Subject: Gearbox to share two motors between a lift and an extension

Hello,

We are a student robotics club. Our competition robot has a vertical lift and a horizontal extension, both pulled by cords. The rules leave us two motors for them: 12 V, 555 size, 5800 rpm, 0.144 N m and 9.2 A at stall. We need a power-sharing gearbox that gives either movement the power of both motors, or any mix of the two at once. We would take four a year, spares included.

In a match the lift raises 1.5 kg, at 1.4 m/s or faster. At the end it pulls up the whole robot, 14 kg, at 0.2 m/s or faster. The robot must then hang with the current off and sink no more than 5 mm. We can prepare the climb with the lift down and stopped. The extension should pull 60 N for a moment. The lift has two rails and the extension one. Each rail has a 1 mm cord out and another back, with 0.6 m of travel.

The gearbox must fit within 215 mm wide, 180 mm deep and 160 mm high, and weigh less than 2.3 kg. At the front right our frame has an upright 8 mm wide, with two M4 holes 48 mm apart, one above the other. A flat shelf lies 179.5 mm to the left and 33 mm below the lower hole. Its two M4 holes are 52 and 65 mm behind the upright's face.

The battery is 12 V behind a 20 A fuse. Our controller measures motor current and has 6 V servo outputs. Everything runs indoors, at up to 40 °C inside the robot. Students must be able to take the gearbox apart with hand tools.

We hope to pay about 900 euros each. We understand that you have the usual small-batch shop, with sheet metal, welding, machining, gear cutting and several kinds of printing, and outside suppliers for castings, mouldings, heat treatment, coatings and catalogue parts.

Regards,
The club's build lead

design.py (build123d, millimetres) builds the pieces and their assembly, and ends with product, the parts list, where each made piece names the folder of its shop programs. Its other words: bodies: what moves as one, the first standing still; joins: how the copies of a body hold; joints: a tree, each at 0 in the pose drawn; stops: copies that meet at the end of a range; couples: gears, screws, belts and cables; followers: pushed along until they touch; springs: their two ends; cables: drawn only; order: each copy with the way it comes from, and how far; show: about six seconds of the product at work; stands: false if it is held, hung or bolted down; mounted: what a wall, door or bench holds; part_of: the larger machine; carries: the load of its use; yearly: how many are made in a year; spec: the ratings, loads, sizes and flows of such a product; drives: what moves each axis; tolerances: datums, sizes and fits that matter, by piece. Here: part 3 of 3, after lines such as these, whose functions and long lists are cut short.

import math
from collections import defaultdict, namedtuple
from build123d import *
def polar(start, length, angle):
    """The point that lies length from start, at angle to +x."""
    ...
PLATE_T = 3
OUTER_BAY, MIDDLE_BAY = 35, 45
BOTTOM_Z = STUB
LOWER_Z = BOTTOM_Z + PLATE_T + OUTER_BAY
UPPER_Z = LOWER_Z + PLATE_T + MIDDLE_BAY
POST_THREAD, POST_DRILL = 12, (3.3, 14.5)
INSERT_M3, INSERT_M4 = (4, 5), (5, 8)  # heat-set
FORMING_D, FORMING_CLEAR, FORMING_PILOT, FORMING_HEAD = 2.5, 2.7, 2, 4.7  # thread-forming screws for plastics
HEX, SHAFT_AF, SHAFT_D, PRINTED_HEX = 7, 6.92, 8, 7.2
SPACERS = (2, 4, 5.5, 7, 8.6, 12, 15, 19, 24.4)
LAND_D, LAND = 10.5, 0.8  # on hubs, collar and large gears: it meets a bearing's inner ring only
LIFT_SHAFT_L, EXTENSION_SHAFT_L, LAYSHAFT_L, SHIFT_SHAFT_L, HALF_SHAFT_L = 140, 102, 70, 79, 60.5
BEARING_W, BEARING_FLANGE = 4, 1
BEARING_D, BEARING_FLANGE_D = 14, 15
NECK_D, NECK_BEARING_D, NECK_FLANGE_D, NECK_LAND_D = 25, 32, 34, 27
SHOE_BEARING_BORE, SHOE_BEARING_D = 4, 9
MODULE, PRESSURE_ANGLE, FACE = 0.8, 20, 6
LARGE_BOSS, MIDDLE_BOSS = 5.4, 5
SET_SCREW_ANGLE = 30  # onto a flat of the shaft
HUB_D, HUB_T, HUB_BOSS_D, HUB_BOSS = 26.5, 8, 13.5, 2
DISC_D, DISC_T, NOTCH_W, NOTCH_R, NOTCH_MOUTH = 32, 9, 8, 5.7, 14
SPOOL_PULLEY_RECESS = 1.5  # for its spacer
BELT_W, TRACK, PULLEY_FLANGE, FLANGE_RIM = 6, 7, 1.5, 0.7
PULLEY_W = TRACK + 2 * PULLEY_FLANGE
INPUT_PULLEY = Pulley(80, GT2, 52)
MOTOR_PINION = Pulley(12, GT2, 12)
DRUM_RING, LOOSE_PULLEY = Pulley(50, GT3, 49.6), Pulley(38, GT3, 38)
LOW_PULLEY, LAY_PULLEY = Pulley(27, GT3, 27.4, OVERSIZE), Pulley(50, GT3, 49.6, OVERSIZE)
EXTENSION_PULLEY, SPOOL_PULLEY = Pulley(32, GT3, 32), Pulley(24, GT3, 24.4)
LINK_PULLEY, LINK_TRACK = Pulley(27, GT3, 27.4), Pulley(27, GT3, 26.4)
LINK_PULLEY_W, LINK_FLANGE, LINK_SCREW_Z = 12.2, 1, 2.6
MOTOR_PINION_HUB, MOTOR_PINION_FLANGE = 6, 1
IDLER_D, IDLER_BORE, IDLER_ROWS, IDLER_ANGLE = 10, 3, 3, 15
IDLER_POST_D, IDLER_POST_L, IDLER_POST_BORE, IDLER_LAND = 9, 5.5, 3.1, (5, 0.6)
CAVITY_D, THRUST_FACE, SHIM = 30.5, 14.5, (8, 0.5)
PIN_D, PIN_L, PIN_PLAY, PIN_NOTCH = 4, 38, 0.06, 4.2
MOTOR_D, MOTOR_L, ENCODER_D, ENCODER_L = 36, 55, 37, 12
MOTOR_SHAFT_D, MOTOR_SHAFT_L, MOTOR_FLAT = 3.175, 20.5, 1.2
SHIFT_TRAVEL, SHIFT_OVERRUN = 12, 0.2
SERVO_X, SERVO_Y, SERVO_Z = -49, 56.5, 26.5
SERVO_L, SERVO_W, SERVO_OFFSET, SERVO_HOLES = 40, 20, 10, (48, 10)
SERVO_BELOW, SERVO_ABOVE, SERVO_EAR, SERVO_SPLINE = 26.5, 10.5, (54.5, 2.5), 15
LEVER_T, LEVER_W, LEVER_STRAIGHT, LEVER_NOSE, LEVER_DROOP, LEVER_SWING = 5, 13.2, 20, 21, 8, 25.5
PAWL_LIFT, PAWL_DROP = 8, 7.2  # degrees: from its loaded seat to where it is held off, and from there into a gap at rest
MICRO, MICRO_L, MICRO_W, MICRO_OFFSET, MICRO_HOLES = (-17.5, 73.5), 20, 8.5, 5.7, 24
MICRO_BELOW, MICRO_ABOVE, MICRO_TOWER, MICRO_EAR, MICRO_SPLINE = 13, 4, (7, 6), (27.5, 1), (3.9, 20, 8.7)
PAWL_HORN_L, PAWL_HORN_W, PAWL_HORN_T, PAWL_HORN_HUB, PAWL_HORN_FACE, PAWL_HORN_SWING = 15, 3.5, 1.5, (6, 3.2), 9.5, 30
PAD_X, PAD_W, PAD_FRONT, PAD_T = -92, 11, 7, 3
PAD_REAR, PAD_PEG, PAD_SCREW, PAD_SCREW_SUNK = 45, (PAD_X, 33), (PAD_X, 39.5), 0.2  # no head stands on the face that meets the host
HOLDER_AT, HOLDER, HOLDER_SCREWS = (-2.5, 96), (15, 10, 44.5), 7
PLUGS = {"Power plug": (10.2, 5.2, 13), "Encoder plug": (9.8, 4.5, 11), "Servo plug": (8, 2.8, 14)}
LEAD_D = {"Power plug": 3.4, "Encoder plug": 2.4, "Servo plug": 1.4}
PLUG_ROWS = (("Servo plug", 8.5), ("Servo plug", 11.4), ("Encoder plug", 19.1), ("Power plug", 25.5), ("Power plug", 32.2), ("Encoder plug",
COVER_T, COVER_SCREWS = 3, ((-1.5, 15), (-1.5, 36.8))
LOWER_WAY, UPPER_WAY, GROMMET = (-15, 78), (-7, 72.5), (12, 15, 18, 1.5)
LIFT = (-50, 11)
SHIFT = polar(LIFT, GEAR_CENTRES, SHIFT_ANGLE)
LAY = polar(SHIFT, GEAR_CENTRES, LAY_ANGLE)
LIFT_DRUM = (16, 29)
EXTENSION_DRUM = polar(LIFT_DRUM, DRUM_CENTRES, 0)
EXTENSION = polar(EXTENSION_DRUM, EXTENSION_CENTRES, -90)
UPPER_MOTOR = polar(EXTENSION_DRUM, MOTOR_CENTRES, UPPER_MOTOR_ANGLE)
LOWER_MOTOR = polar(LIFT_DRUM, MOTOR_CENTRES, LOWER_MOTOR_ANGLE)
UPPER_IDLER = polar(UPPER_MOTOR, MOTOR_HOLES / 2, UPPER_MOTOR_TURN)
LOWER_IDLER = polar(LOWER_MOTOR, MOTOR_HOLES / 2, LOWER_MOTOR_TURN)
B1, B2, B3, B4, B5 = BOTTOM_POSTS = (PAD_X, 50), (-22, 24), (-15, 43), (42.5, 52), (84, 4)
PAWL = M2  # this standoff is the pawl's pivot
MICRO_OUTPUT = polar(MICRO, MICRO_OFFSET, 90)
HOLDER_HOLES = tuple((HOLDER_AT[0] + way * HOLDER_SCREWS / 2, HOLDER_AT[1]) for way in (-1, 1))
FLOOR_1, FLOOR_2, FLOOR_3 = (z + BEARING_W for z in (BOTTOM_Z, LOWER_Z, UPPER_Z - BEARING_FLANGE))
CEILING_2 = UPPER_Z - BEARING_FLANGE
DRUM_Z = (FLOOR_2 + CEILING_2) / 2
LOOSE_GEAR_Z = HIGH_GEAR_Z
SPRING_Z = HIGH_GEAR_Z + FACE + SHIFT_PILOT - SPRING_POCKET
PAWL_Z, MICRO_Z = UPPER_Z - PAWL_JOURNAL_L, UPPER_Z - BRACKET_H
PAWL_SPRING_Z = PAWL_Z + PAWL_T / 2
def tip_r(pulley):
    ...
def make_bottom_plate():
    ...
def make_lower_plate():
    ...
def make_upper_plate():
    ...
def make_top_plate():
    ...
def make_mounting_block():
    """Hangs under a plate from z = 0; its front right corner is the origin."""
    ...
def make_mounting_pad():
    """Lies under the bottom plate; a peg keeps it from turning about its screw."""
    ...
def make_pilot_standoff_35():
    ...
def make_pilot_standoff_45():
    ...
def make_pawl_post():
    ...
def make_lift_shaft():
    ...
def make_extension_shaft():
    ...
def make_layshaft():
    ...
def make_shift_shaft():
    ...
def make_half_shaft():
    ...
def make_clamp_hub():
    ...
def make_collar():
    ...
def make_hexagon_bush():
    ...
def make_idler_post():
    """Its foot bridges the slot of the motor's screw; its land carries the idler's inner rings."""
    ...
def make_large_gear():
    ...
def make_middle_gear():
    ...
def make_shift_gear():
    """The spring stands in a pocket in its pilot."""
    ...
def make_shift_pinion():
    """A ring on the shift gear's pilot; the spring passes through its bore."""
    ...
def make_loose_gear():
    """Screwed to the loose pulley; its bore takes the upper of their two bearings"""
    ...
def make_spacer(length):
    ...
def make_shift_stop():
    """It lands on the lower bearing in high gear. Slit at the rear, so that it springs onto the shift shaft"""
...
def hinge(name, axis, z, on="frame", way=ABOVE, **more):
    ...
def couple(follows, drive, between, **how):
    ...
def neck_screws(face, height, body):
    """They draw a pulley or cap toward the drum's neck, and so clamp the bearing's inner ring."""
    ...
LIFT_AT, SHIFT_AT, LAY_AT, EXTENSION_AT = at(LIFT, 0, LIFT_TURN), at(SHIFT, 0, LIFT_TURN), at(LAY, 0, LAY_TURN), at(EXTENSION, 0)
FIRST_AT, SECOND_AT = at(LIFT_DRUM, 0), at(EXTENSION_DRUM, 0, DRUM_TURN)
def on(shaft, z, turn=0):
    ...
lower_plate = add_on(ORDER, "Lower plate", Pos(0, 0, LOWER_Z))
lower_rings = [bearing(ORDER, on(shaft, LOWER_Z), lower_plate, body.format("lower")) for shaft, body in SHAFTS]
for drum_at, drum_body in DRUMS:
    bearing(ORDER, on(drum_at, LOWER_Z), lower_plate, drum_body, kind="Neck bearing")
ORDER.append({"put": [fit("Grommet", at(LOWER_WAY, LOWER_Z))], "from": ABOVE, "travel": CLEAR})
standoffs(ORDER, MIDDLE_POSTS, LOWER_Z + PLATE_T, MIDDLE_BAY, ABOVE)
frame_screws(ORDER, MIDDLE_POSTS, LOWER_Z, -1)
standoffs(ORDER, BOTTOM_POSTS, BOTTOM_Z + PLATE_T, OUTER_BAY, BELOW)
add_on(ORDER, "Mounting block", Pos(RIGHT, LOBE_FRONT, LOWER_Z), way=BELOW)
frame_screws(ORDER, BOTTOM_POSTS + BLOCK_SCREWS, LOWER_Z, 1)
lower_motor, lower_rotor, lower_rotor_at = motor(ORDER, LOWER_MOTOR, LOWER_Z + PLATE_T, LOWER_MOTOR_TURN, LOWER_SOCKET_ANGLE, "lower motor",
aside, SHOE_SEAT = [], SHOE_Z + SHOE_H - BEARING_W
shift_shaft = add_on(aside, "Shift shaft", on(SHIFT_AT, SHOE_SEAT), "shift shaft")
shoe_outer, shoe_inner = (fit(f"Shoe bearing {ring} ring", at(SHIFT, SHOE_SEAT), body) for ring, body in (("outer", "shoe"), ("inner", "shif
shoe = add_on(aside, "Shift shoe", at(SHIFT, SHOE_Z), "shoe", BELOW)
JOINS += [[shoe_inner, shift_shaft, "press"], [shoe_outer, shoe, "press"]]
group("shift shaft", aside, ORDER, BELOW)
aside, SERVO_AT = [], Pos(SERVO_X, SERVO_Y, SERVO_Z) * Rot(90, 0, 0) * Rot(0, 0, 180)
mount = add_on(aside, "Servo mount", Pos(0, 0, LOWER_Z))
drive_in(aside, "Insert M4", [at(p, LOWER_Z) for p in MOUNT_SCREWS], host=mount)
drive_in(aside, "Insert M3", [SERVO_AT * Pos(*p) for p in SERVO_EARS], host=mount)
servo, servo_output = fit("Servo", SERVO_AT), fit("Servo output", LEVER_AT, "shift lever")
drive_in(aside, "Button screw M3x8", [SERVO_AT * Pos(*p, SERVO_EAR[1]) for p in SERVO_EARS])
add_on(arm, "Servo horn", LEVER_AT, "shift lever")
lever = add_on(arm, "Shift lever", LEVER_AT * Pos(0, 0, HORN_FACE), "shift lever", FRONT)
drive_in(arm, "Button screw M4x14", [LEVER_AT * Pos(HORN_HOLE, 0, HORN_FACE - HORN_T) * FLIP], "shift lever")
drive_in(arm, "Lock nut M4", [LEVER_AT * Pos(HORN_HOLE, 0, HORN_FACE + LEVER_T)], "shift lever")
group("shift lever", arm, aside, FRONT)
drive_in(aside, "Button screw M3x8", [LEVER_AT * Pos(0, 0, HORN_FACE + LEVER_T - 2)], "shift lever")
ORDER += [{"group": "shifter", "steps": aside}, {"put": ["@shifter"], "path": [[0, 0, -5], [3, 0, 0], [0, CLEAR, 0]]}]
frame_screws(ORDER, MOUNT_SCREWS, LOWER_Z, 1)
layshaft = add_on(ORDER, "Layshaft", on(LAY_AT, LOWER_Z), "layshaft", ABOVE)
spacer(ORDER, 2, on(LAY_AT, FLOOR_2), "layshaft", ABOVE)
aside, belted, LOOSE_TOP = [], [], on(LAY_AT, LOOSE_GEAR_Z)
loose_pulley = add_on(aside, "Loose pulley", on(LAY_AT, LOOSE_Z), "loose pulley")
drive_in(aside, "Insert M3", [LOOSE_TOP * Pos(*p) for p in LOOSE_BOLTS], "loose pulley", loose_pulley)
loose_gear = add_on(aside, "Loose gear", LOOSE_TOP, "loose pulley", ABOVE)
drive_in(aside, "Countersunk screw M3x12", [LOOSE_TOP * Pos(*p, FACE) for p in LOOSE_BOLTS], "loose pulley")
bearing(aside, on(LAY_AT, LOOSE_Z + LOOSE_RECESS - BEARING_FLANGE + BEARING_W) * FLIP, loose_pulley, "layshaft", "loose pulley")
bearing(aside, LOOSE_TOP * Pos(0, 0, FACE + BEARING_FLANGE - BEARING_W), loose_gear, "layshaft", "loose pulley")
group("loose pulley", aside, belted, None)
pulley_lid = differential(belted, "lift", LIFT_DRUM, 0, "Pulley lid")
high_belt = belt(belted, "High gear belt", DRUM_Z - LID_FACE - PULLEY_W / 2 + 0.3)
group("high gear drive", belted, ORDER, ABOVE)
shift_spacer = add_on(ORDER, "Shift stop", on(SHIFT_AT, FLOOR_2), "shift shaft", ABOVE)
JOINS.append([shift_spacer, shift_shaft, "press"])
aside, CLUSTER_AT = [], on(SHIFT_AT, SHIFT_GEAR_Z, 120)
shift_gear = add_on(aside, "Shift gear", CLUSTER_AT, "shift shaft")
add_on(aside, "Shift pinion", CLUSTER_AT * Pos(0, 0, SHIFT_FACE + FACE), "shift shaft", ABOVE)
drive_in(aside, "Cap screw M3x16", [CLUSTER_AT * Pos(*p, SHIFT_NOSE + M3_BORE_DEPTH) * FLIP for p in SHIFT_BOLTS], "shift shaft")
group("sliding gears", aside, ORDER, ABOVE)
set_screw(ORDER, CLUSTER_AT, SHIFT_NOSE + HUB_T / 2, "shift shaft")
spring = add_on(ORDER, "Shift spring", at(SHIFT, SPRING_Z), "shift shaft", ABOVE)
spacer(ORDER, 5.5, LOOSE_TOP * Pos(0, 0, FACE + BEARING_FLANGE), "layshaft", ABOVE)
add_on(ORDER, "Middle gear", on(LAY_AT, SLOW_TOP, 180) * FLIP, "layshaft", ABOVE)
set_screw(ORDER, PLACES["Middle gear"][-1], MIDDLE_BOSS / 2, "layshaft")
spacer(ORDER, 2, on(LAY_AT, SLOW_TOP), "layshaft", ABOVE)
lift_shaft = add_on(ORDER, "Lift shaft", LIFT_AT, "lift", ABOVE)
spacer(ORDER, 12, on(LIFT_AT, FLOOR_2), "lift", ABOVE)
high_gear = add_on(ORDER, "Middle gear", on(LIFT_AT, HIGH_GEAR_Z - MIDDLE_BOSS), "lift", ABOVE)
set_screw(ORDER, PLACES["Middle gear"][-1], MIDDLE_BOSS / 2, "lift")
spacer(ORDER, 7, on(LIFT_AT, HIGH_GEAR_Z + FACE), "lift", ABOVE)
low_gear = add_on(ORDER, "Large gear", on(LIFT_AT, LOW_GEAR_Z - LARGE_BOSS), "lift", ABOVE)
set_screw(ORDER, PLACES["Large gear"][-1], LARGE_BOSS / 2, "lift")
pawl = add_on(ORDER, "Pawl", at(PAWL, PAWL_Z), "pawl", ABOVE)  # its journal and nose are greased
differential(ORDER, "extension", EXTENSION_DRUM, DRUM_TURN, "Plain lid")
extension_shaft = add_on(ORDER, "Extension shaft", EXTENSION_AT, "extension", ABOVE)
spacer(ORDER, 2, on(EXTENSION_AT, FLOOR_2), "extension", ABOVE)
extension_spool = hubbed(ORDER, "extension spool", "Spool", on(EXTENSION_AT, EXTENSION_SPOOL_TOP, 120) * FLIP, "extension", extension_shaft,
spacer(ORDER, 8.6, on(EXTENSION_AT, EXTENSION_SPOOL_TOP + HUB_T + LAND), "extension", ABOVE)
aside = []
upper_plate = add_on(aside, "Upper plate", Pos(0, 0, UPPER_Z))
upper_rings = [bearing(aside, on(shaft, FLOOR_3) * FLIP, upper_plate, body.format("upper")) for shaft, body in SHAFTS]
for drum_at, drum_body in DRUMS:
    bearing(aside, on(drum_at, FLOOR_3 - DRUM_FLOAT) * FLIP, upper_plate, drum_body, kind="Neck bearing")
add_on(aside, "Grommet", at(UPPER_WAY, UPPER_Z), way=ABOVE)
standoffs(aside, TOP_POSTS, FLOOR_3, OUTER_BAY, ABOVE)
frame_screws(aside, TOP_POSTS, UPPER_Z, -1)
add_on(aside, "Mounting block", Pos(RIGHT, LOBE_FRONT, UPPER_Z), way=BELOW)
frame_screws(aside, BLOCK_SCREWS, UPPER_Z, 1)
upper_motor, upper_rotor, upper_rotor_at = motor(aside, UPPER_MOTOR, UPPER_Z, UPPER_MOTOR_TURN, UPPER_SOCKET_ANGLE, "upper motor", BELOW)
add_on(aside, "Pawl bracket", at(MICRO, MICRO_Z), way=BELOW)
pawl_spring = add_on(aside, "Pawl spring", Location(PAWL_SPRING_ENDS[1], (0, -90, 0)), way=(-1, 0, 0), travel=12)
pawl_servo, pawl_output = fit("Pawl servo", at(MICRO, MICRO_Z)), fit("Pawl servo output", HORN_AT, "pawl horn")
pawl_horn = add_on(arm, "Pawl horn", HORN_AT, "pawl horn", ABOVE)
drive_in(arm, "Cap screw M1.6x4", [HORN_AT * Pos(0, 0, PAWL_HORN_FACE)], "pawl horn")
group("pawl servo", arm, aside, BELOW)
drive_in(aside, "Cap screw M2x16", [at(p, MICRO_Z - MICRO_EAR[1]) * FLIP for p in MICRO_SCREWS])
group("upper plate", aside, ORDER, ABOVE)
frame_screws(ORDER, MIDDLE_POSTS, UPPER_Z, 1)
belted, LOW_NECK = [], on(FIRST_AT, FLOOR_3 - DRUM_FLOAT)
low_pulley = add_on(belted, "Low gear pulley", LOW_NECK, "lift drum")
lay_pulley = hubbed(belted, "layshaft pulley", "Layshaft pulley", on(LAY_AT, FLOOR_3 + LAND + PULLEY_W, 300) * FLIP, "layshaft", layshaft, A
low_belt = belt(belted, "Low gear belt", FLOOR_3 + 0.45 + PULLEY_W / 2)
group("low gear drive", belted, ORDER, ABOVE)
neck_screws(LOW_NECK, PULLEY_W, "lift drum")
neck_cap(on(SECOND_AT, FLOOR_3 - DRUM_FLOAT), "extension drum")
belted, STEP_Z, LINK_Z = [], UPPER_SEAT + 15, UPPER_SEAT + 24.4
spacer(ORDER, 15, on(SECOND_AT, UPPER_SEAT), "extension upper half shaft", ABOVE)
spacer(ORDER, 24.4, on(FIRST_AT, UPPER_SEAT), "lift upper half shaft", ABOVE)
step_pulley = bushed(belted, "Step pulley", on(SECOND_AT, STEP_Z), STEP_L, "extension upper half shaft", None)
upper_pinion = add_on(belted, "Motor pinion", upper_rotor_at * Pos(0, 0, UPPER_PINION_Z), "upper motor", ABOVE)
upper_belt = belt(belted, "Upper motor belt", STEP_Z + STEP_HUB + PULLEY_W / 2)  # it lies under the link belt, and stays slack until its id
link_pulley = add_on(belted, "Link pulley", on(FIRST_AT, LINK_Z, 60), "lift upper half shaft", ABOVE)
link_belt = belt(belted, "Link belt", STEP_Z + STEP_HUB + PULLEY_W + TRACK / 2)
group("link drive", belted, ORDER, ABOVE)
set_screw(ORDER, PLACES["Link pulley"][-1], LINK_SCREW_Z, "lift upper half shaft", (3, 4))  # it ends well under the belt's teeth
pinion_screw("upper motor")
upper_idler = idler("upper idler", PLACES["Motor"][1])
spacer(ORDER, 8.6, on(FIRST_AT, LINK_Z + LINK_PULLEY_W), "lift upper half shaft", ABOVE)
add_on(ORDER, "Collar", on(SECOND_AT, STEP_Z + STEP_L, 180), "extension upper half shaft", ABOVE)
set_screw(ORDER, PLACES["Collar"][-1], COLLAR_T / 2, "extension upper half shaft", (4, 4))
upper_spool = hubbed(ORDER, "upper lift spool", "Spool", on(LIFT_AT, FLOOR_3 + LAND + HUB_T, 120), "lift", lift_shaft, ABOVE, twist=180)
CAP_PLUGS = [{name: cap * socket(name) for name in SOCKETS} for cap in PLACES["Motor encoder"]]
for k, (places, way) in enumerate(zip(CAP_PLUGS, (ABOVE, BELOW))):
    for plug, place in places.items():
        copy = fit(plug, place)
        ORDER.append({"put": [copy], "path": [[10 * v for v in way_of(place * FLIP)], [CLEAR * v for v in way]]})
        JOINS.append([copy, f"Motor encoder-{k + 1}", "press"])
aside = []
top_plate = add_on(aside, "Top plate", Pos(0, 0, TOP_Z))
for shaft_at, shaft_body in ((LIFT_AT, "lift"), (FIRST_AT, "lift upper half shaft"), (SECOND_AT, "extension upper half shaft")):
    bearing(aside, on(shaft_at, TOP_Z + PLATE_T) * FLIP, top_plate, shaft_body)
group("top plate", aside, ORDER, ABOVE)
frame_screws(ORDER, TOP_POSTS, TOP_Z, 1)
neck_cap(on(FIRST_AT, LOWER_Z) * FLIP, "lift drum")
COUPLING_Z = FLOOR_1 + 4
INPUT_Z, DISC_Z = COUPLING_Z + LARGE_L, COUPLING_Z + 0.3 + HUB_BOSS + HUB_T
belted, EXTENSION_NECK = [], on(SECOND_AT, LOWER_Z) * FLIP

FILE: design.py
spool_pulley = add_on(belted, "Spool pulley", on(EXTENSION_AT, DISC_Z + DISC_T, 120), "extension")
spacer(belted, 2, on(EXTENSION_AT, DISC_Z + DISC_T + PULLEY_W - SPOOL_PULLEY_RECESS), "extension", ABOVE)
extension_pulley = add_on(belted, "Extension pulley", EXTENSION_NECK, "extension drum", BELOW)
extension_belt = belt(belted, "Extension belt", DISC_Z + DISC_T + PULLEY_W / 2 + 0.1)
group("extension drive", belted, ORDER, BELOW)
neck_screws(EXTENSION_NECK, PULLEY_W, "extension drum")
spacer(ORDER, 19, on(FIRST_AT, INPUT_Z + PULLEY_W), "lift lower half shaft", BELOW)
input_pulley = bushed(ORDER, "Input pulley", on(FIRST_AT, INPUT_Z + PULLEY_W) * FLIP, PULLEY_W, "lift lower half shaft", BELOW)
LOWER_PINION_Z = LOWER_Z + PLATE_T - (INPUT_Z + PULLEY_FLANGE + TRACK + MOTOR_PINION_HUB)
lower_pinion = add_on(ORDER, "Motor pinion", lower_rotor_at * Pos(0, 0, LOWER_PINION_Z), "lower motor", BELOW)
pinion_screw("lower motor")
lower_belt = belt(ORDER, "Lower motor belt", INPUT_Z + PULLEY_W / 2)
lower_idler = idler("lower idler", PLACES["Motor"][0])
BOSS_UP_Z = COUPLING_Z + 2 * LARGE_BOSS + FACE
spacer(ORDER, 24.4, on(SECOND_AT, BOSS_UP_Z), "extension lower half shaft", BELOW)
coupling_gears = []
for shaft_at, shaft_body, gear_at, under in ((FIRST_AT, "lift lower half shaft", on(FIRST_AT, COUPLING_Z, 60), 4),
                                             (SECOND_AT, "extension lower half shaft", on(SECOND_AT, BOSS_UP_Z, 60) * FLIP, 8.6)):
    coupling_gears.append(add_on(ORDER, "Large gear", gear_at, shaft_body, BELOW))
    set_screw(ORDER, gear_at, LARGE_BOSS / 2, shaft_body)
    spacer(ORDER, under, on(shaft_at, FLOOR_1), shaft_body, BELOW)
hubbed(ORDER, "drive disc", "Drive disc", on(EXTENSION_AT, DISC_Z, 120), "extension", extension_shaft, BELOW, boss_in=False)
spacer(ORDER, 4, on(EXTENSION_AT, FLOOR_1), "extension", BELOW)
lower_spool = hubbed(ORDER, "lower lift spool", "Spool", on(LIFT_AT, LOWER_Z - 0.2 - LAND - HUB_T, 60) * FLIP, "lift", lift_shaft, BELOW)
aside = []
bottom_plate = add_on(aside, "Bottom plate", Pos(0, 0, BOTTOM_Z))
for shaft_at, shaft_body in ((LIFT_AT, "lift"), (FIRST_AT, "lift lower half shaft"), (SECOND_AT, "extension lower half shaft"), (EXTENSION_AT, "extension")):
    bearing(aside, on(shaft_at, BOTTOM_Z), bottom_plate, shaft_body)
group("bottom plate", aside, ORDER, BELOW)
frame_screws(ORDER, BOTTOM_POSTS, BOTTOM_Z, -1)
add_on(ORDER, "Mounting pad", Pos(PAD_X, 0, BOTTOM_Z - PAD_T), way=BELOW)
drive_in(ORDER, "Countersunk screw M3x6", [at(PAD_SCREW, BOTTOM_Z - PAD_T + PAD_SCREW_SUNK) * FLIP])

# Last the leads are drawn through the grommets. Their outer plugs are clamped in the holder at the rear of the middle bay,
# and the holder slides in from the rear; any lead comes out again the same way
aside, HOLDER_PLACE, SIDE = [], at(HOLDER_AT, LOWER_Z + PLATE_T), (1, 0, 0)
holder = add_on(aside, "Plug holder", HOLDER_PLACE)
drive_in(aside, "Insert M3", [at(p, LOWER_Z + PLATE_T) * FLIP for p in HOLDER_HOLES], host=holder)
for plug, row in PLUG_ROWS:
    place = HOLDER_PLACE * Location((plug_x(plug), PLUG_TAIL_Y + PLUGS[plug][2], row), (-90, 0, 0))
    JOINS.append([add_on(aside, plug, place, way=SIDE), "Plug cover-1", "clamp"])
add_on(aside, "Plug cover", HOLDER_PLACE * Location((COVER_X, 0, HOLDER[2]), (0, 90, 0)), way=SIDE)
drive_in(aside, "Plastics screw 2.5x10", [HOLDER_PLACE * Location((COVER_X + COVER_T, y, z), (0, 90, 0)) for y, z in COVER_SCREWS])
group("plugs", aside, ORDER, (0, 1, 0))
drive_in(ORDER, "Button screw M3x8", [at(p, LOWER_Z) * FLIP for p in HOLDER_HOLES])


# ---------------------------------------------------------------- how it moves

hinge("lift", LIFT, DRUM_Z)
hinge("extension", EXTENSION, DRUM_Z)
hinge("layshaft", LAY, DRUM_Z)
hinge("loose pulley", LAY, LOOSE_GEAR_Z)
hinge("lower shift ring", SHIFT, LOWER_Z)
hinge("upper shift ring", SHIFT, UPPER_Z)
JOINTS.append({"name": "shift", "type": "slide", "on": "frame", "moves": "shoe", "at": [*SHIFT, DRUM_Z], "axis": ABOVE, "range": [0, SHIFT_TRAVEL + SHIFT_OVERRUN]})
hinge("shift shaft", SHIFT, SHOE_SEAT + BEARING_W / 2, "shoe")
hinge("shift lever", (SERVO_X, SERVO_Y - SERVO_ABOVE), SERVO_Z, way=(0, 1, 0), range=[0, LEVER_SWING])
hinge("pawl", PAWL, PAWL_SPRING_Z, range=[0, PAWL_DROP])
hinge("pawl horn", MICRO_OUTPUT, MICRO_Z + MICRO_ABOVE, way=BELOW, range=[0, PAWL_HORN_SWING])

hinge("upper motor", UPPER_MOTOR, UPPER_Z)
hinge("lower motor", LOWER_MOTOR, LOWER_Z)
IDLER_MIDDLE = IDLER_POST_L + IDLER_ROWS * BEARING_W / 2
hinge("upper idler", UPPER_IDLER, FLOOR_3 + IDLER_MIDDLE)
hinge("lower idler", LOWER_IDLER, LOWER_Z - IDLER_MIDDLE)

# Lift in high gear, 50:38. In low gear the layshaft drives it, 27:50 and 36:60, four times slower;
couple("shift shaft", "lift", [shift_gear, high_gear], ratio=-1)
couple("lower shift ring", "shift shaft", [lower_rings[1], shift_shaft], ratio=1)
couple("upper shift ring", "shift shaft", [upper_rings[1], shift_shaft], ratio=1)
couple("loose pulley", "shift shaft", [loose_gear, shift_gear], ratio=-1)
couple("lift drum", "loose pulley", [pulley_lid, loose_pulley], belt=high_belt)
couple("layshaft", "lift drum", [lay_pulley, low_pulley], belt=low_belt)
couple("extension drum", "extension", [extension_pulley, spool_pulley], belt=extension_belt)
# The link belt and the coupling gears: within each drum, the half shafts turn as the other drum does
couple("extension upper half shaft", "lift drum", [step_pulley, link_pulley], belt=link_belt)
couple("lift upper half shaft", "extension drum", [link_pulley, step_pulley], belt=link_belt)
couple("extension lower half shaft", "lift drum", coupling_gears[::-1], ratio=-1)
couple("lift lower half shaft", "extension drum", coupling_gears, ratio=-1)
# The upper motor turns with the sum of the drums, the lower one with their difference;
couple("upper motor", "extension upper half shaft", [upper_pinion, step_pulley], belt=upper_belt)
couple("lower motor", "lift lower half shaft", [lower_pinion, input_pulley], belt=lower_belt)
couple("upper idler", "upper motor", [upper_idler, upper_pinion], belt=upper_belt, crossed=True)
couple("lower idler", "lower motor", [lower_idler, lower_pinion], belt=lower_belt, crossed=True)


# ---------------------------------------------------------------- leads

def lead(row, colour, *points):
    """A lead through these (point, direction)s, and through its slot in the holder to its plug."""
    name, z = PLUG_ROWS[row]
    slot_ends = [((HOLDER_AT[0] + plug_x(name), HOLDER_AT[1] + y, LOWER_Z + PLATE_T + z), (0, 1, 0)) for y in (-HOLDER[1] / 2, PLUG_TAIL_Y)]
    return {"d": LEAD_D[name], "finish": colour, "through": [["frame", list(point), list(way)] for point, way in (*points, *slot_ends)]}


def cap_exit(places, name):
    tail = places[name] * Pos(0, 0, -PLUGS[name][2]) * FLIP
    return [round(v, 3) for v in tail.position], way_of(tail)


def through(way, x, y, z, heading):
    return (way[0] + x, way[1] + y, z), heading


HIGH_CAP, LOW_CAP = CAP_PLUGS
LOW_CAP_Z = UPPER_Z - MOTOR_L - ENCODER_L / 2
LEADS = [
    lead(0, "black rubber", ((SERVO_X + SERVO_OFFSET, SERVO_Y + SERVO_BELOW - 4, SERVO_Z), (1, 0, 0)), through(LOWER_WAY, -3, 3, LOWER_Z, ABOVE)),
    lead(1, "black rubber", ((MICRO[0], MICRO[1] + MICRO_L / 2 - 2, MICRO_Z - MICRO_BELOW), BELOW)),
    lead(2, "black rubber", cap_exit(LOW_CAP, "Encoder plug"), ((18, 88, LOW_CAP_Z), (-1, -0.1, 0)), through(LOWER_WAY, 2.5, -0.5, LOWER_Z, ABOVE)),
    lead(3, "red rubber", cap_exit(LOW_CAP, "Power plug"), ((18, 93, LOW_CAP_Z), (-1, -0.1, 0)), through(LOWER_WAY, -2.5, -1, LOWER_Z, ABOVE)),
    lead(4, "red rubber", cap_exit(HIGH_CAP, "Power plug"), through(UPPER_WAY, -3.5, 1.5, UPPER_Z + 2, BELOW)),
    lead(5, "black rubber", cap_exit(HIGH_CAP, "Encoder plug"), through(UPPER_WAY, 0, -2, UPPER_Z + 2, BELOW)),
]


def run(*wheels, idler_at=None):
    """The wheels of a belt from (centre, pulley)s; an idler follows the last."""
    belt_type, path = wheels[0][1].belt, [(centre, tip_r(pulley)) for centre, pulley in wheels]
    if idler_at:
        path.append((idler_at, -IDLER_D / 2 - belt_type.back))
    return path, belt_type


BELTS = {"High gear belt": run((LIFT_DRUM, DRUM_RING), (LAY, LOOSE_PULLEY)), "Low gear belt": run((LIFT_DRUM, LOW_PULLEY), (LAY, LAY_PULLEY)),
         "Extension belt": run((EXTENSION_DRUM, EXTENSION_PULLEY), (EXTENSION, SPOOL_PULLEY)), "Link belt": run((LIFT_DRUM, LINK_PULLEY), (EXTENSION_DRUM, LINK_TRACK)),
         "Upper motor belt": run((EXTENSION_DRUM, INPUT_PULLEY), (UPPER_MOTOR, MOTOR_PINION), idler_at=UPPER_IDLER),
         "Lower motor belt": run((LIFT_DRUM, INPUT_PULLEY), (LOWER_MOTOR, MOTOR_PINION), idler_at=LOWER_IDLER)}


def copies(name, piece):
    return [place * piece for place in PLACES[name]]


if __name__ == "__main__":
    assembly = Compound(children=[
        *copies("Bottom plate", make_bottom_plate()),  # Bottom plate
        *copies("Lower plate", make_lower_plate()),  # Lower plate
        *copies("Upper plate", make_upper_plate()),  # Upper plate
        *copies("Top plate", make_top_plate()),  # Top plate
        *copies("Mounting block", make_mounting_block()),  # Mounting block
        *copies("Mounting pad", make_mounting_pad()),  # Mounting pad
        *copies("Pilot standoff 35", make_pilot_standoff_35()),  # Pilot standoff 35
        *copies("Pilot standoff 45", make_pilot_standoff_45()),  # Pilot standoff 45
        *copies("Lift shaft", make_lift_shaft()),  # Lift shaft
        *copies("Extension shaft", make_extension_shaft()),  # Extension shaft
        *copies("Layshaft", make_layshaft()),  # Layshaft
        *copies("Shift shaft", make_shift_shaft()),  # Shift shaft
        *copies("Half shaft", make_half_shaft()),  # Half shaft
        *copies("Clamp hub", make_clamp_hub()),  # Clamp hub
        *copies("Collar", make_collar()),  # Collar
        *copies("Hexagon bush", make_hexagon_bush()),  # Hexagon bush
        *copies("Idler post", make_idler_post()),  # Idler post
        *copies("Large gear", make_large_gear()),  # Large gear
        *copies("Middle gear", make_middle_gear()),  # Middle gear
        *copies("Shift gear", make_shift_gear()),  # Shift gear
        *copies("Shift pinion", make_shift_pinion()),  # Shift pinion
        *copies("Loose gear", make_loose_gear()),  # Loose gear
        *copies("Spool", make_spool()),  # Spool
        *copies("Input pulley", make_input_pulley()),  # Input pulley
        *copies("Step pulley", make_step_pulley()),  # Step pulley
        *copies("Layshaft pulley", make_layshaft_pulley()),  # Layshaft pulley
        *copies("Loose pulley", make_loose_pulley()),  # Loose pulley
        *copies("Spool pulley", make_spool_pulley()),  # Spool pulley
        *copies("Drive disc", make_drive_disc()),  # Drive disc
        *copies("Low gear pulley", make_low_gear_pulley()),  # Low gear pulley
        *copies("Extension pulley", make_extension_pulley()),  # Extension pulley
        *copies("Drum cup", make_drum_cup()),  # Drum cup
        *copies("Pulley lid", make_pulley_lid()),  # Pulley lid
        *copies("Plain lid", make_plain_lid()),  # Plain lid
        *copies("Neck cap", make_neck_cap()),  # Neck cap
        *copies("Cross pin", make_cross_pin()),  # Cross pin
        *copies("Side gear", make_side_gear()),  # Side gear
        *copies("Spider gear", make_spider_gear()),  # Spider gear
        *copies("Shift shoe", make_shift_shoe()),  # Shift shoe
        *copies("Shift lever", make_shift_lever()),  # Shift lever
        *copies("Shift stop", make_shift_stop()),  # Shift stop
        *copies("Shift spring", make_shift_spring()),  # Shift spring
        *copies("Servo mount", make_servo_mount()),  # Servo mount
        *copies("Pawl", make_pawl()),  # Pawl
        *copies("Pawl post", make_pawl_post()),  # Pawl post
        *copies("Pawl bracket", make_pawl_bracket()),  # Pawl bracket
        *copies("Pawl spring", make_pawl_spring()),  # Pawl spring
        *copies("Plug holder", make_plug_holder()),  # Plug holder
        *copies("Plug cover", make_plug_cover()),  # Plug cover
        *copies("Spacer 2", make_spacer(2)),  # Spacer 2
        *copies("Spacer 4", make_spacer(4)),  # Spacer 4
        *copies("Spacer 5.5", make_spacer(5.5)),  # Spacer 5.5
        *copies("Spacer 7", make_spacer(7)),  # Spacer 7
        *copies("Spacer 8.6", make_spacer(8.6)),  # Spacer 8.6
        *copies("Spacer 12", make_spacer(12)),  # Spacer 12
        *copies("Spacer 15", make_spacer(15)),  # Spacer 15
        *copies("Spacer 19", make_spacer(19)),  # Spacer 19
        *copies("Spacer 24.4", make_spacer(24.4)),  # Spacer 24.4
        *copies("Motor", make_motor()),  # Motor
        *copies("Motor encoder", make_motor_encoder()),  # Motor encoder
        *copies("Motor rotor", make_motor_rotor()),  # Motor rotor
        *copies("Motor pinion", make_motor_pinion()),  # Motor pinion
        *copies("Link pulley", make_link_pulley()),  # Link pulley
        *copies("Servo", make_servo()),  # Servo
        *copies("Servo output", make_servo_output()),  # Servo output
        *copies("Servo horn", make_servo_horn()),  # Servo horn
        *copies("Pawl servo", make_pawl_servo()),  # Pawl servo
        *copies("Pawl servo output", make_pawl_servo_output()),  # Pawl servo output
        *copies("Pawl horn", make_pawl_horn()),  # Pawl horn
        *copies("Grommet", make_grommet()),  # Grommet
        *copies("Dowel", make_dowel()),  # Dowel
        *copies("High gear belt", make_belt(*BELTS["High gear belt"])),  # High gear belt
        *copies("Low gear belt", make_belt(*BELTS["Low gear belt"])),  # Low gear belt
        *copies("Extension belt", make_belt(*BELTS["Extension belt"])),  # Extension belt
        *copies("Link belt", make_belt(*BELTS["Link belt"])),  # Link belt
        *copies("Upper motor belt", make_belt(*BELTS["Upper motor belt"])),  # Upper motor belt
        *copies("Lower motor belt", make_belt(*BELTS["Lower motor belt"])),  # Lower motor belt
        *copies("Power plug", make_plug("Power plug")),  # Power plug
        *copies("Encoder plug", make_plug("Encoder plug")),  # Encoder plug
        *copies("Servo plug", make_plug("Servo plug")),  # Servo plug
        *copies("Shaft bearing outer ring", make_outer_ring(10.6, BEARING_D, BEARING_FLANGE_D)),  # Shaft bearing outer ring
        *copies("Shaft bearing inner ring", make_inner_ring(10.6)),  # Shaft bearing inner ring
        *copies("Neck bearing outer ring", make_outer_ring(27.6, NECK_BEARING_D, NECK_FLANGE_D)),  # Neck bearing outer ring
        *copies("Neck bearing inner ring", make_inner_ring(27.6, NECK_D)),  # Neck bearing inner ring
        *copies("Shoe bearing outer ring", make_outer_ring(5.6, SHOE_BEARING_D)),  # Shoe bearing outer ring
        *copies("Shoe bearing inner ring", make_inner_ring(5.6, SHOE_BEARING_BORE)),  # Shoe bearing inner ring
        *copies("Idler bearing outer ring", make_outer_ring(5.2, IDLER_D)),  # Idler bearing outer ring
        *copies("Idler bearing inner ring", make_inner_ring(5.2, IDLER_BORE)),  # Idler bearing inner ring
        *copies("Standoff 35", make_standoff(OUTER_BAY)),  # Standoff 35
        *copies("Standoff 45", make_standoff(MIDDLE_BAY)),  # Standoff 45
        *copies("Button screw M4x10", make_button_screw(4, 10)),  # Button screw M4x10
        *copies("Button screw M4x12", make_button_screw(4, 12)),  # Button screw M4x12
        *copies("Button screw M4x14", make_button_screw(4, 14)),  # Button screw M4x14
        *copies("Button screw M3x6", make_button_screw(3, 6)),  # Button screw M3x6
        *copies("Button screw M3x8", make_button_screw(3, 8)),  # Button screw M3x8
        *copies("Button screw M3x25", make_button_screw(3, 25)),  # Button screw M3x25
        *copies("Countersunk screw M4x8", make_flush_screw(4, 8, 8.96)),  # Countersunk screw M4x8
        *copies("Countersunk screw M4x10", make_flush_screw(4, 10, 8.96)),  # Countersunk screw M4x10
        *copies("Countersunk screw M3x6", make_flush_screw(3, 6, 6.72)),  # Countersunk screw M3x6
        *copies("Countersunk screw M3x12", make_flush_screw(3, 12, 6.72)),  # Countersunk screw M3x12
        *copies("Countersunk screw M3x16", make_flush_screw(3, 16, 6.72)),  # Countersunk screw M3x16
        *copies("Plastics screw 2.5x10", make_flush_screw(FORMING_D, 10, FORMING_HEAD)),  # Plastics screw 2.5x10
        *copies("Plastics screw 2.5x18", make_flush_screw(FORMING_D, 18, FORMING_HEAD)),  # Plastics screw 2.5x18
        *copies("Cap screw M1.6x4", make_cap_screw(4, 1.6)),  # Cap screw M1.6x4
        *copies("Cap screw M2x16", make_cap_screw(16, 2)),  # Cap screw M2x16
        *copies("Cap screw M3x12", make_cap_screw(12)),  # Cap screw M3x12
        *copies("Cap screw M3x16", make_cap_screw(16)),  # Cap screw M3x16
        *copies("Set screw M3x4", make_set_screw(3, 4)),  # Set screw M3x4
        *copies("Set screw M3x8", make_set_screw(3, 8)),  # Set screw M3x8
        *copies("Set screw M4x4", make_set_screw(4, 4)),  # Set screw M4x4
        *copies("Lock nut M4", make_lock_nut()),  # Lock nut M4
        *copies("Insert M3", make_sleeve(INSERT_M3[0], 3, -INSERT_M3[1], 0)),  # Insert M3
        *copies("Insert M4", make_sleeve(INSERT_M4[0], 4, -INSERT_M4[1], 0)),  # Insert M4
        *copies("Thrust shim", make_sleeve(SHIM[0], PIN_D, 0, SHIM[1])),  # Thrust shim
    ])

BLUE, PLATE, GEAR, STAINLESS, SCREW = "#2a40b0 plastic", "aluminium 6061-T6", "aluminium 7075-T6", "stainless steel 303", "blackened steel"
MOTOR = "555 brushed DC motor 12 V 5800 rpm, 0.144 N m and 9.2 A at stall, with suppression and 28-count encoder"
SERVO = "standard servo 6 V 2 N m with potentiometer, 25-tooth spline"
MICRO_SERVO = "sub-micro servo 6 V 0.12 N m with metal gears and potentiometer, 20-tooth spline"
SHAFT_BEARING, NECK_BEARING = "flanged ball bearing, 7 hexagon bore x 14 x 4", "flanged thin-section ball bearing F6705, 25 x 32 x 4"


def made(names, material, finish):
    return {name: {"folder": name.lower().replace(" ", "_").replace(".", "_"), "material": material, "finish": finish} for name in names}


def thread(d, start, end, male=False, pitch=None):
    return {"male": male, "d": d, "pitch": pitch or {1.6: 0.35, 3: 0.5, 4: 0.7}[d], "from": list(start), "to": list(end)}


product = {
    "name": "Differential power-sharing gearbox of a competition robot",
    "yearly": 4,
    "part_of": "competition robot",
    "stands": False,
    "mounted": ["Mounting block-1", "Mounting block-2", "Mounting pad-1"],
    "pieces": {
        **made(("Bottom plate", "Lower plate", "Upper plate", "Top plate"), PLATE, "white paint"),
        **made(("Mounting block", "Pilot standoff 35", "Pilot standoff 45", "Pawl post", "Clamp hub", "Collar", "Hexagon bush", "Idler post", "Shift shoe"), PLATE, "aluminium"),
        **made(("Large gear", "Middle gear", "Shift gear", "Shift pinion", "Loose gear"), GEAR, "aluminium"),
        **made(("Shift shaft",), STAINLESS, "stainless steel"),
        **made(("Cross pin",), "tool steel O1", "steel"),
        **made(("Pawl",), "alloy steel 42CrMo4", "steel"),
        **made(("Shift spring",), "spring steel", "brass"),
        **made(("Pawl spring",), "stainless steel 304", "stainless steel"),
        **made(("Spool", "Input pulley", "Step pulley", "Layshaft pulley", "Loose pulley", "Spool pulley", "Drive disc", "Low gear pulley", "Extension pulley",
                "Drum cup", "Pulley lid", "Plain lid", "Neck cap", "Shift lever", "Shift stop", "Servo mount", "Pawl bracket", "Mounting pad",
                *(f"Spacer {length}" for length in SPACERS)), "PLA", BLUE),
        **made(("Plug holder", "Plug cover"), "ASA", BLUE),
        **{name: {"bought": f"hexagon shafting, 7 across flats, 8 over its rounded corners, cut to {length}", "material": STAINLESS, "finish": "stainless steel"}
           for name, length in (("Lift shaft", LIFT_SHAFT_L), ("Extension shaft", EXTENSION_SHAFT_L), ("Layshaft", LAYSHAFT_L), ("Half shaft", HALF_SHAFT_L))},
        "Side gear": {"bought": "bevel gear, module 1.25, 20 teeth, hardened, 7 hexagon bore", "material": "steel", "finish": "steel"},
        "Spider gear": {"bought": "bevel gear, module 1.25, 12 teeth, hardened, 4 bore", "material": "steel", "finish": "steel"},
        "Thrust shim": {"bought": "shim washer DIN 988 4 x 8 x 0.5", "material": "steel", "finish": "steel"},
        "Shaft bearing outer ring": {"bought": SHAFT_BEARING, "material": "steel", "finish": "#d0402f paint"},
        "Shaft bearing inner ring": {"bought": SHAFT_BEARING, "material": "steel", "finish": "steel"},
        "Neck bearing outer ring": {"bought": NECK_BEARING, "material": "steel", "finish": "steel", "grams": 4.5},
        "Neck bearing inner ring": {"bought": NECK_BEARING, "material": "steel", "finish": "steel", "grams": 3},
        "Shoe bearing outer ring": {"bought": "BEARING 684"},
        "Shoe bearing inner ring": {"bought": "BEARING 684"},
        "Idler bearing outer ring": {"bought": "BEARING 623"},
        "Idler bearing inner ring": {"bought": "BEARING 623"},
        "Link pulley": {"bought": "timing pulley 3GT, 3 mm pitch, 27 teeth, 7 hexagon bore", "material": "aluminium", "finish": "aluminium",
                        "threads": [thread(3, (*polar((0, 0), HEX / 2, SET_SCREW_ANGLE), LINK_SCREW_Z), (*polar((0, 0), tip_r(LINK_PULLEY), SET_SCREW_ANGLE), LINK_SCREW_Z))]},
        "Motor pinion": {"bought": "timing pulley GT2, 12 teeth, 3.175 bore", "material": "aluminium", "finish": "aluminium",
                         "threads": [thread(3, (MOTOR_SHAFT_D / 2, 0, MOTOR_PINION_HUB / 2), (MOTOR_PINION.flange_d / 2, 0, MOTOR_PINION_HUB / 2))]},
        **{name: {"bought": f"timing belt {size}, 6 wide, closed", "material": "rubber", "finish": "#3c3c3e rubber"} for name, size in (
            ("High gear belt", "3GT 276, 3 mm pitch"), ("Low gear belt", "3GT 261, 3 mm pitch"), ("Extension belt", "3GT 192, 3 mm pitch"),
            ("Link belt", "3GT 177, 3 mm pitch"), ("Upper motor belt", "GT2 208"), ("Lower motor belt", "GT2 208"))},
        "Motor": {"bought": MOTOR, "material": "steel", "finish": "zinc steel", "grams": 220, "threads": [thread(3, (*p, 0), (*p, -5)) for p in MOTOR_SCREWS]},
        "Motor encoder": {"bought": MOTOR, "material": "ABS", "finish": "black plastic", "grams": 15},
        "Motor rotor": {"bought": MOTOR, "material": "steel", "finish": "steel", "grams": 4.3},
        "Servo": {"bought": SERVO, "material": "PA6", "finish": "#333335 plastic", "grams": 57},
        "Servo output": {"bought": SERVO, "material": "steel", "finish": "steel", "grams": 2.9, "threads": [thread(3, (0, 0, SERVO_SPLINE), (0, 0, SERVO_SPLINE - 6))]},
        "Servo horn": {"bought": "servo arm, 25-tooth spline, hole at 24", "material": "aluminium", "finish": "aluminium"},
        "Pawl servo": {"bought": MICRO_SERVO, "material": "PA6", "finish": "#333335 plastic", "grams": 5},
        "Pawl servo output": {"bought": MICRO_SERVO, "material": "steel", "finish": "steel", "grams": 0.7, "threads": [thread(1.6, (0, 0, MICRO_TOP), (0, 0, MICRO_TOP - 4.5))]},
        "Pawl horn": {"bought": "single arm, 20-tooth spline of 3.9, 15 long", "material": "PA6", "finish": "black plastic"},
        "Power plug": {"bought": "keyed plug XT30, 2-way, 15 A", "material": "PA6", "finish": "yellow plastic", "grams": 1},
        "Encoder plug": {"bought": "keyed plug JST PH, 4-way, 2 A", "material": "PA6", "finish": "white plastic", "grams": 0.5},
        "Servo plug": {"bought": "keyed servo plug, 3-way, 3 A", "material": "PA6", "finish": "black plastic", "grams": 0.5},
        "Grommet": {"bought": "cable grommet, 12 bore, for a 15 hole in 3 plate", "material": "rubber", "finish": "black rubber"},
        **{f"Standoff {length}": {"bought": f"hexagon standoff M4 x {length}, 7 across flats, tapped both ends", "material": "aluminium", "finish": "aluminium",
                                  "threads": [thread(4, (0, 0, 0), (0, 0, POST_THREAD)), thread(4, (0, 0, length), (0, 0, length - POST_THREAD))]}
           for length in (OUTER_BAY, MIDDLE_BAY)},
        **{f"{kind} {size}": {"bought": f"{standard} {size}", "finish": SCREW} for kind, standard, sizes in (
            ("Button screw", "ISO7380", ("M4x10", "M4x12", "M3x6", "M3x8", "M3x25")), ("Countersunk screw", "ISO10642", ("M4x8", "M4x10", "M3x6", "M3x12", "M3x16")),
            ("Cap screw", "ISO4762", ("M1.6x4", "M2x16", "M3x16")), ("Set screw", "ISO4026", ("M3x4", "M3x8", "M4x4"))) for size in sizes},

        **{f"Plastics screw 2.5x{length}": {"bought": f"countersunk thread-forming screw for plastics 2.5 x {length}, hexagon socket", "material": "steel", "finish": SCREW,
                                            "threads": [thread(FORMING_D, (0, 0, -1.1), (0, 0, -length), True, -1)]} for length in (10, 18)},
        "Cap screw M3x12": {"bought": "ISO4762 M3x12", "finish": "zinc steel"},
        "Button screw M4x14": {"bought": "ISO7380 M4x14", "finish": "zinc steel"},
        "Lock nut M4": {"bought": "ISO10511 M4", "finish": "zinc steel"},
        "Insert M3": {"bought": "INSERT M3x5"},
        "Insert M4": {"bought": "INSERT M4x8"},
        "Dowel": {"bought": "ISO2338 3x8"},
    },
    # The flats enter bought bearings with a 7 bore
    "tolerances": {"Shift shaft": {"general": "ISO 2768-mK",
                                   "features": [{"at": [*polar((0, 0), SHAFT_AF / 2, 30 + 60 * k), SHIFT_SHAFT_L / 2], "place": 0.02} for k in range(6)]}},
    "bodies": BODIES,
    # Hubs are clamped once the end play is set; screws in metal threads go in with medium thread lock, and the drums are greased
    "joins": JOINS,
    "joints": JOINTS,
    "couples": COUPLES,
    "followers": [{"joint": "shift", "between": [shoe, lever], "toward": -1}, {"joint": "pawl", "between": [pawl, pawl_horn], "toward": 1}],
    "stops": [{"joint": "shift", "at": 0, "between": [shift_spacer, lower_rings[1]]},
              {"joint": "shift", "at": SHIFT_TRAVEL + SHIFT_OVERRUN, "between": [shoe, mount]},
              {"joint": "pawl", "at": PAWL_DROP, "between": [pawl, low_gear]}],
    "springs": [{"copy": spring, "from": ["shift shaft", [*SHIFT, SPRING_Z]], "to": ["upper shift ring", [*SHIFT, CEILING_2]]},
                {"copy": pawl_spring, "from": ["frame", PAWL_SPRING_ENDS[1]], "to": ["pawl", PAWL_SPRING_ENDS[0]]}],
    "drives": [{"joint": "lift", "by": [upper_motor, upper_rotor], "with": "extension", "rated": 0.3, "peak": 1.2, "speed": 6860},
               {"joint": "extension", "by": [lower_motor, lower_rotor], "with": "lift", "rated": 0.3, "peak": 1.2, "speed": 6960},
               {"joint": "shift lever", "by": [servo, servo_output], "rated": 0.6, "peak": 2, "speed": 300},
               {"joint": "pawl horn", "by": [pawl_servo, pawl_output], "rated": 0.035, "peak": 0.12, "speed": 500}],
    # Supply, all from the host's controller behind its 12 V battery, 20 A fuse and main switch, which is the stop:
    #   12 V, 9.2 A at stall: one H-bridge to each motor, by a red 2 x 1 mm2 lead from its power plug
    #   3.3 V, 20 mA: each encoder, with channels A and B, by a black four-wire lead from its encoder plug
    #   6 V, 2.5 A and 0.6 A at stall: the shift servo and the pawl's servo, each with its pulse line, by a flat three-wire lead from its own servo plug
    # The H-bridges measure the current: the controller holds each motor to 7 A in low gear, and cuts both when one stalls above 5 A for half a second.
    # It swings the horn clear before a climb, so that the pawl holds the robot whenever the current goes. To let down, the motors take the weight
    # in low gear, and then the horn lifts the pawl. The home switches are on the host's slides, where it homes after a gear change
    "cables": LEADS,
    "order": ORDER,
    "show": [{"move": {"lift": 720}, "seconds": 1.5}, {"move": {"extension": 720}, "seconds": 1.5},
             {"move": {"lift": 0, "extension": 360}, "seconds": 1.5}, {"move": {"shift lever": LEVER_SWING, "pawl horn": PAWL_HORN_SWING}, "seconds": 0.7},
             {"move": {"extension": 0}, "seconds": 0.8}, {"move": {"shift lever": 0, "pawl horn": 0}, "seconds": 0.7}],
    # Cord pull: a robot of 14 kg hangs on the lift's two spools; the extension's spool pulls against both motors stalled
    "carries": [{"on": [upper_spool, lower_spool], "newtons": 140, "way": [0, -1, 0]}, {"on": [extension_spool], "newtons": 75, "way": [0, -1, 0]}],
    "spec": {"grams": 2040, "volts": 12, "rpm": 5800, "size": [191, 160, 142],
             "loads": [{"joint": "lift", "newton_metres": 2.3}, {"joint": "extension", "newton_metres": 1.2}],  # the climb in low gear; both motors stalled
             "work": [{"drive": "shift lever", "by": "motor", "out": "shift", "travel": 11.5, "newtons": 10, "rated": 2000}]},
}
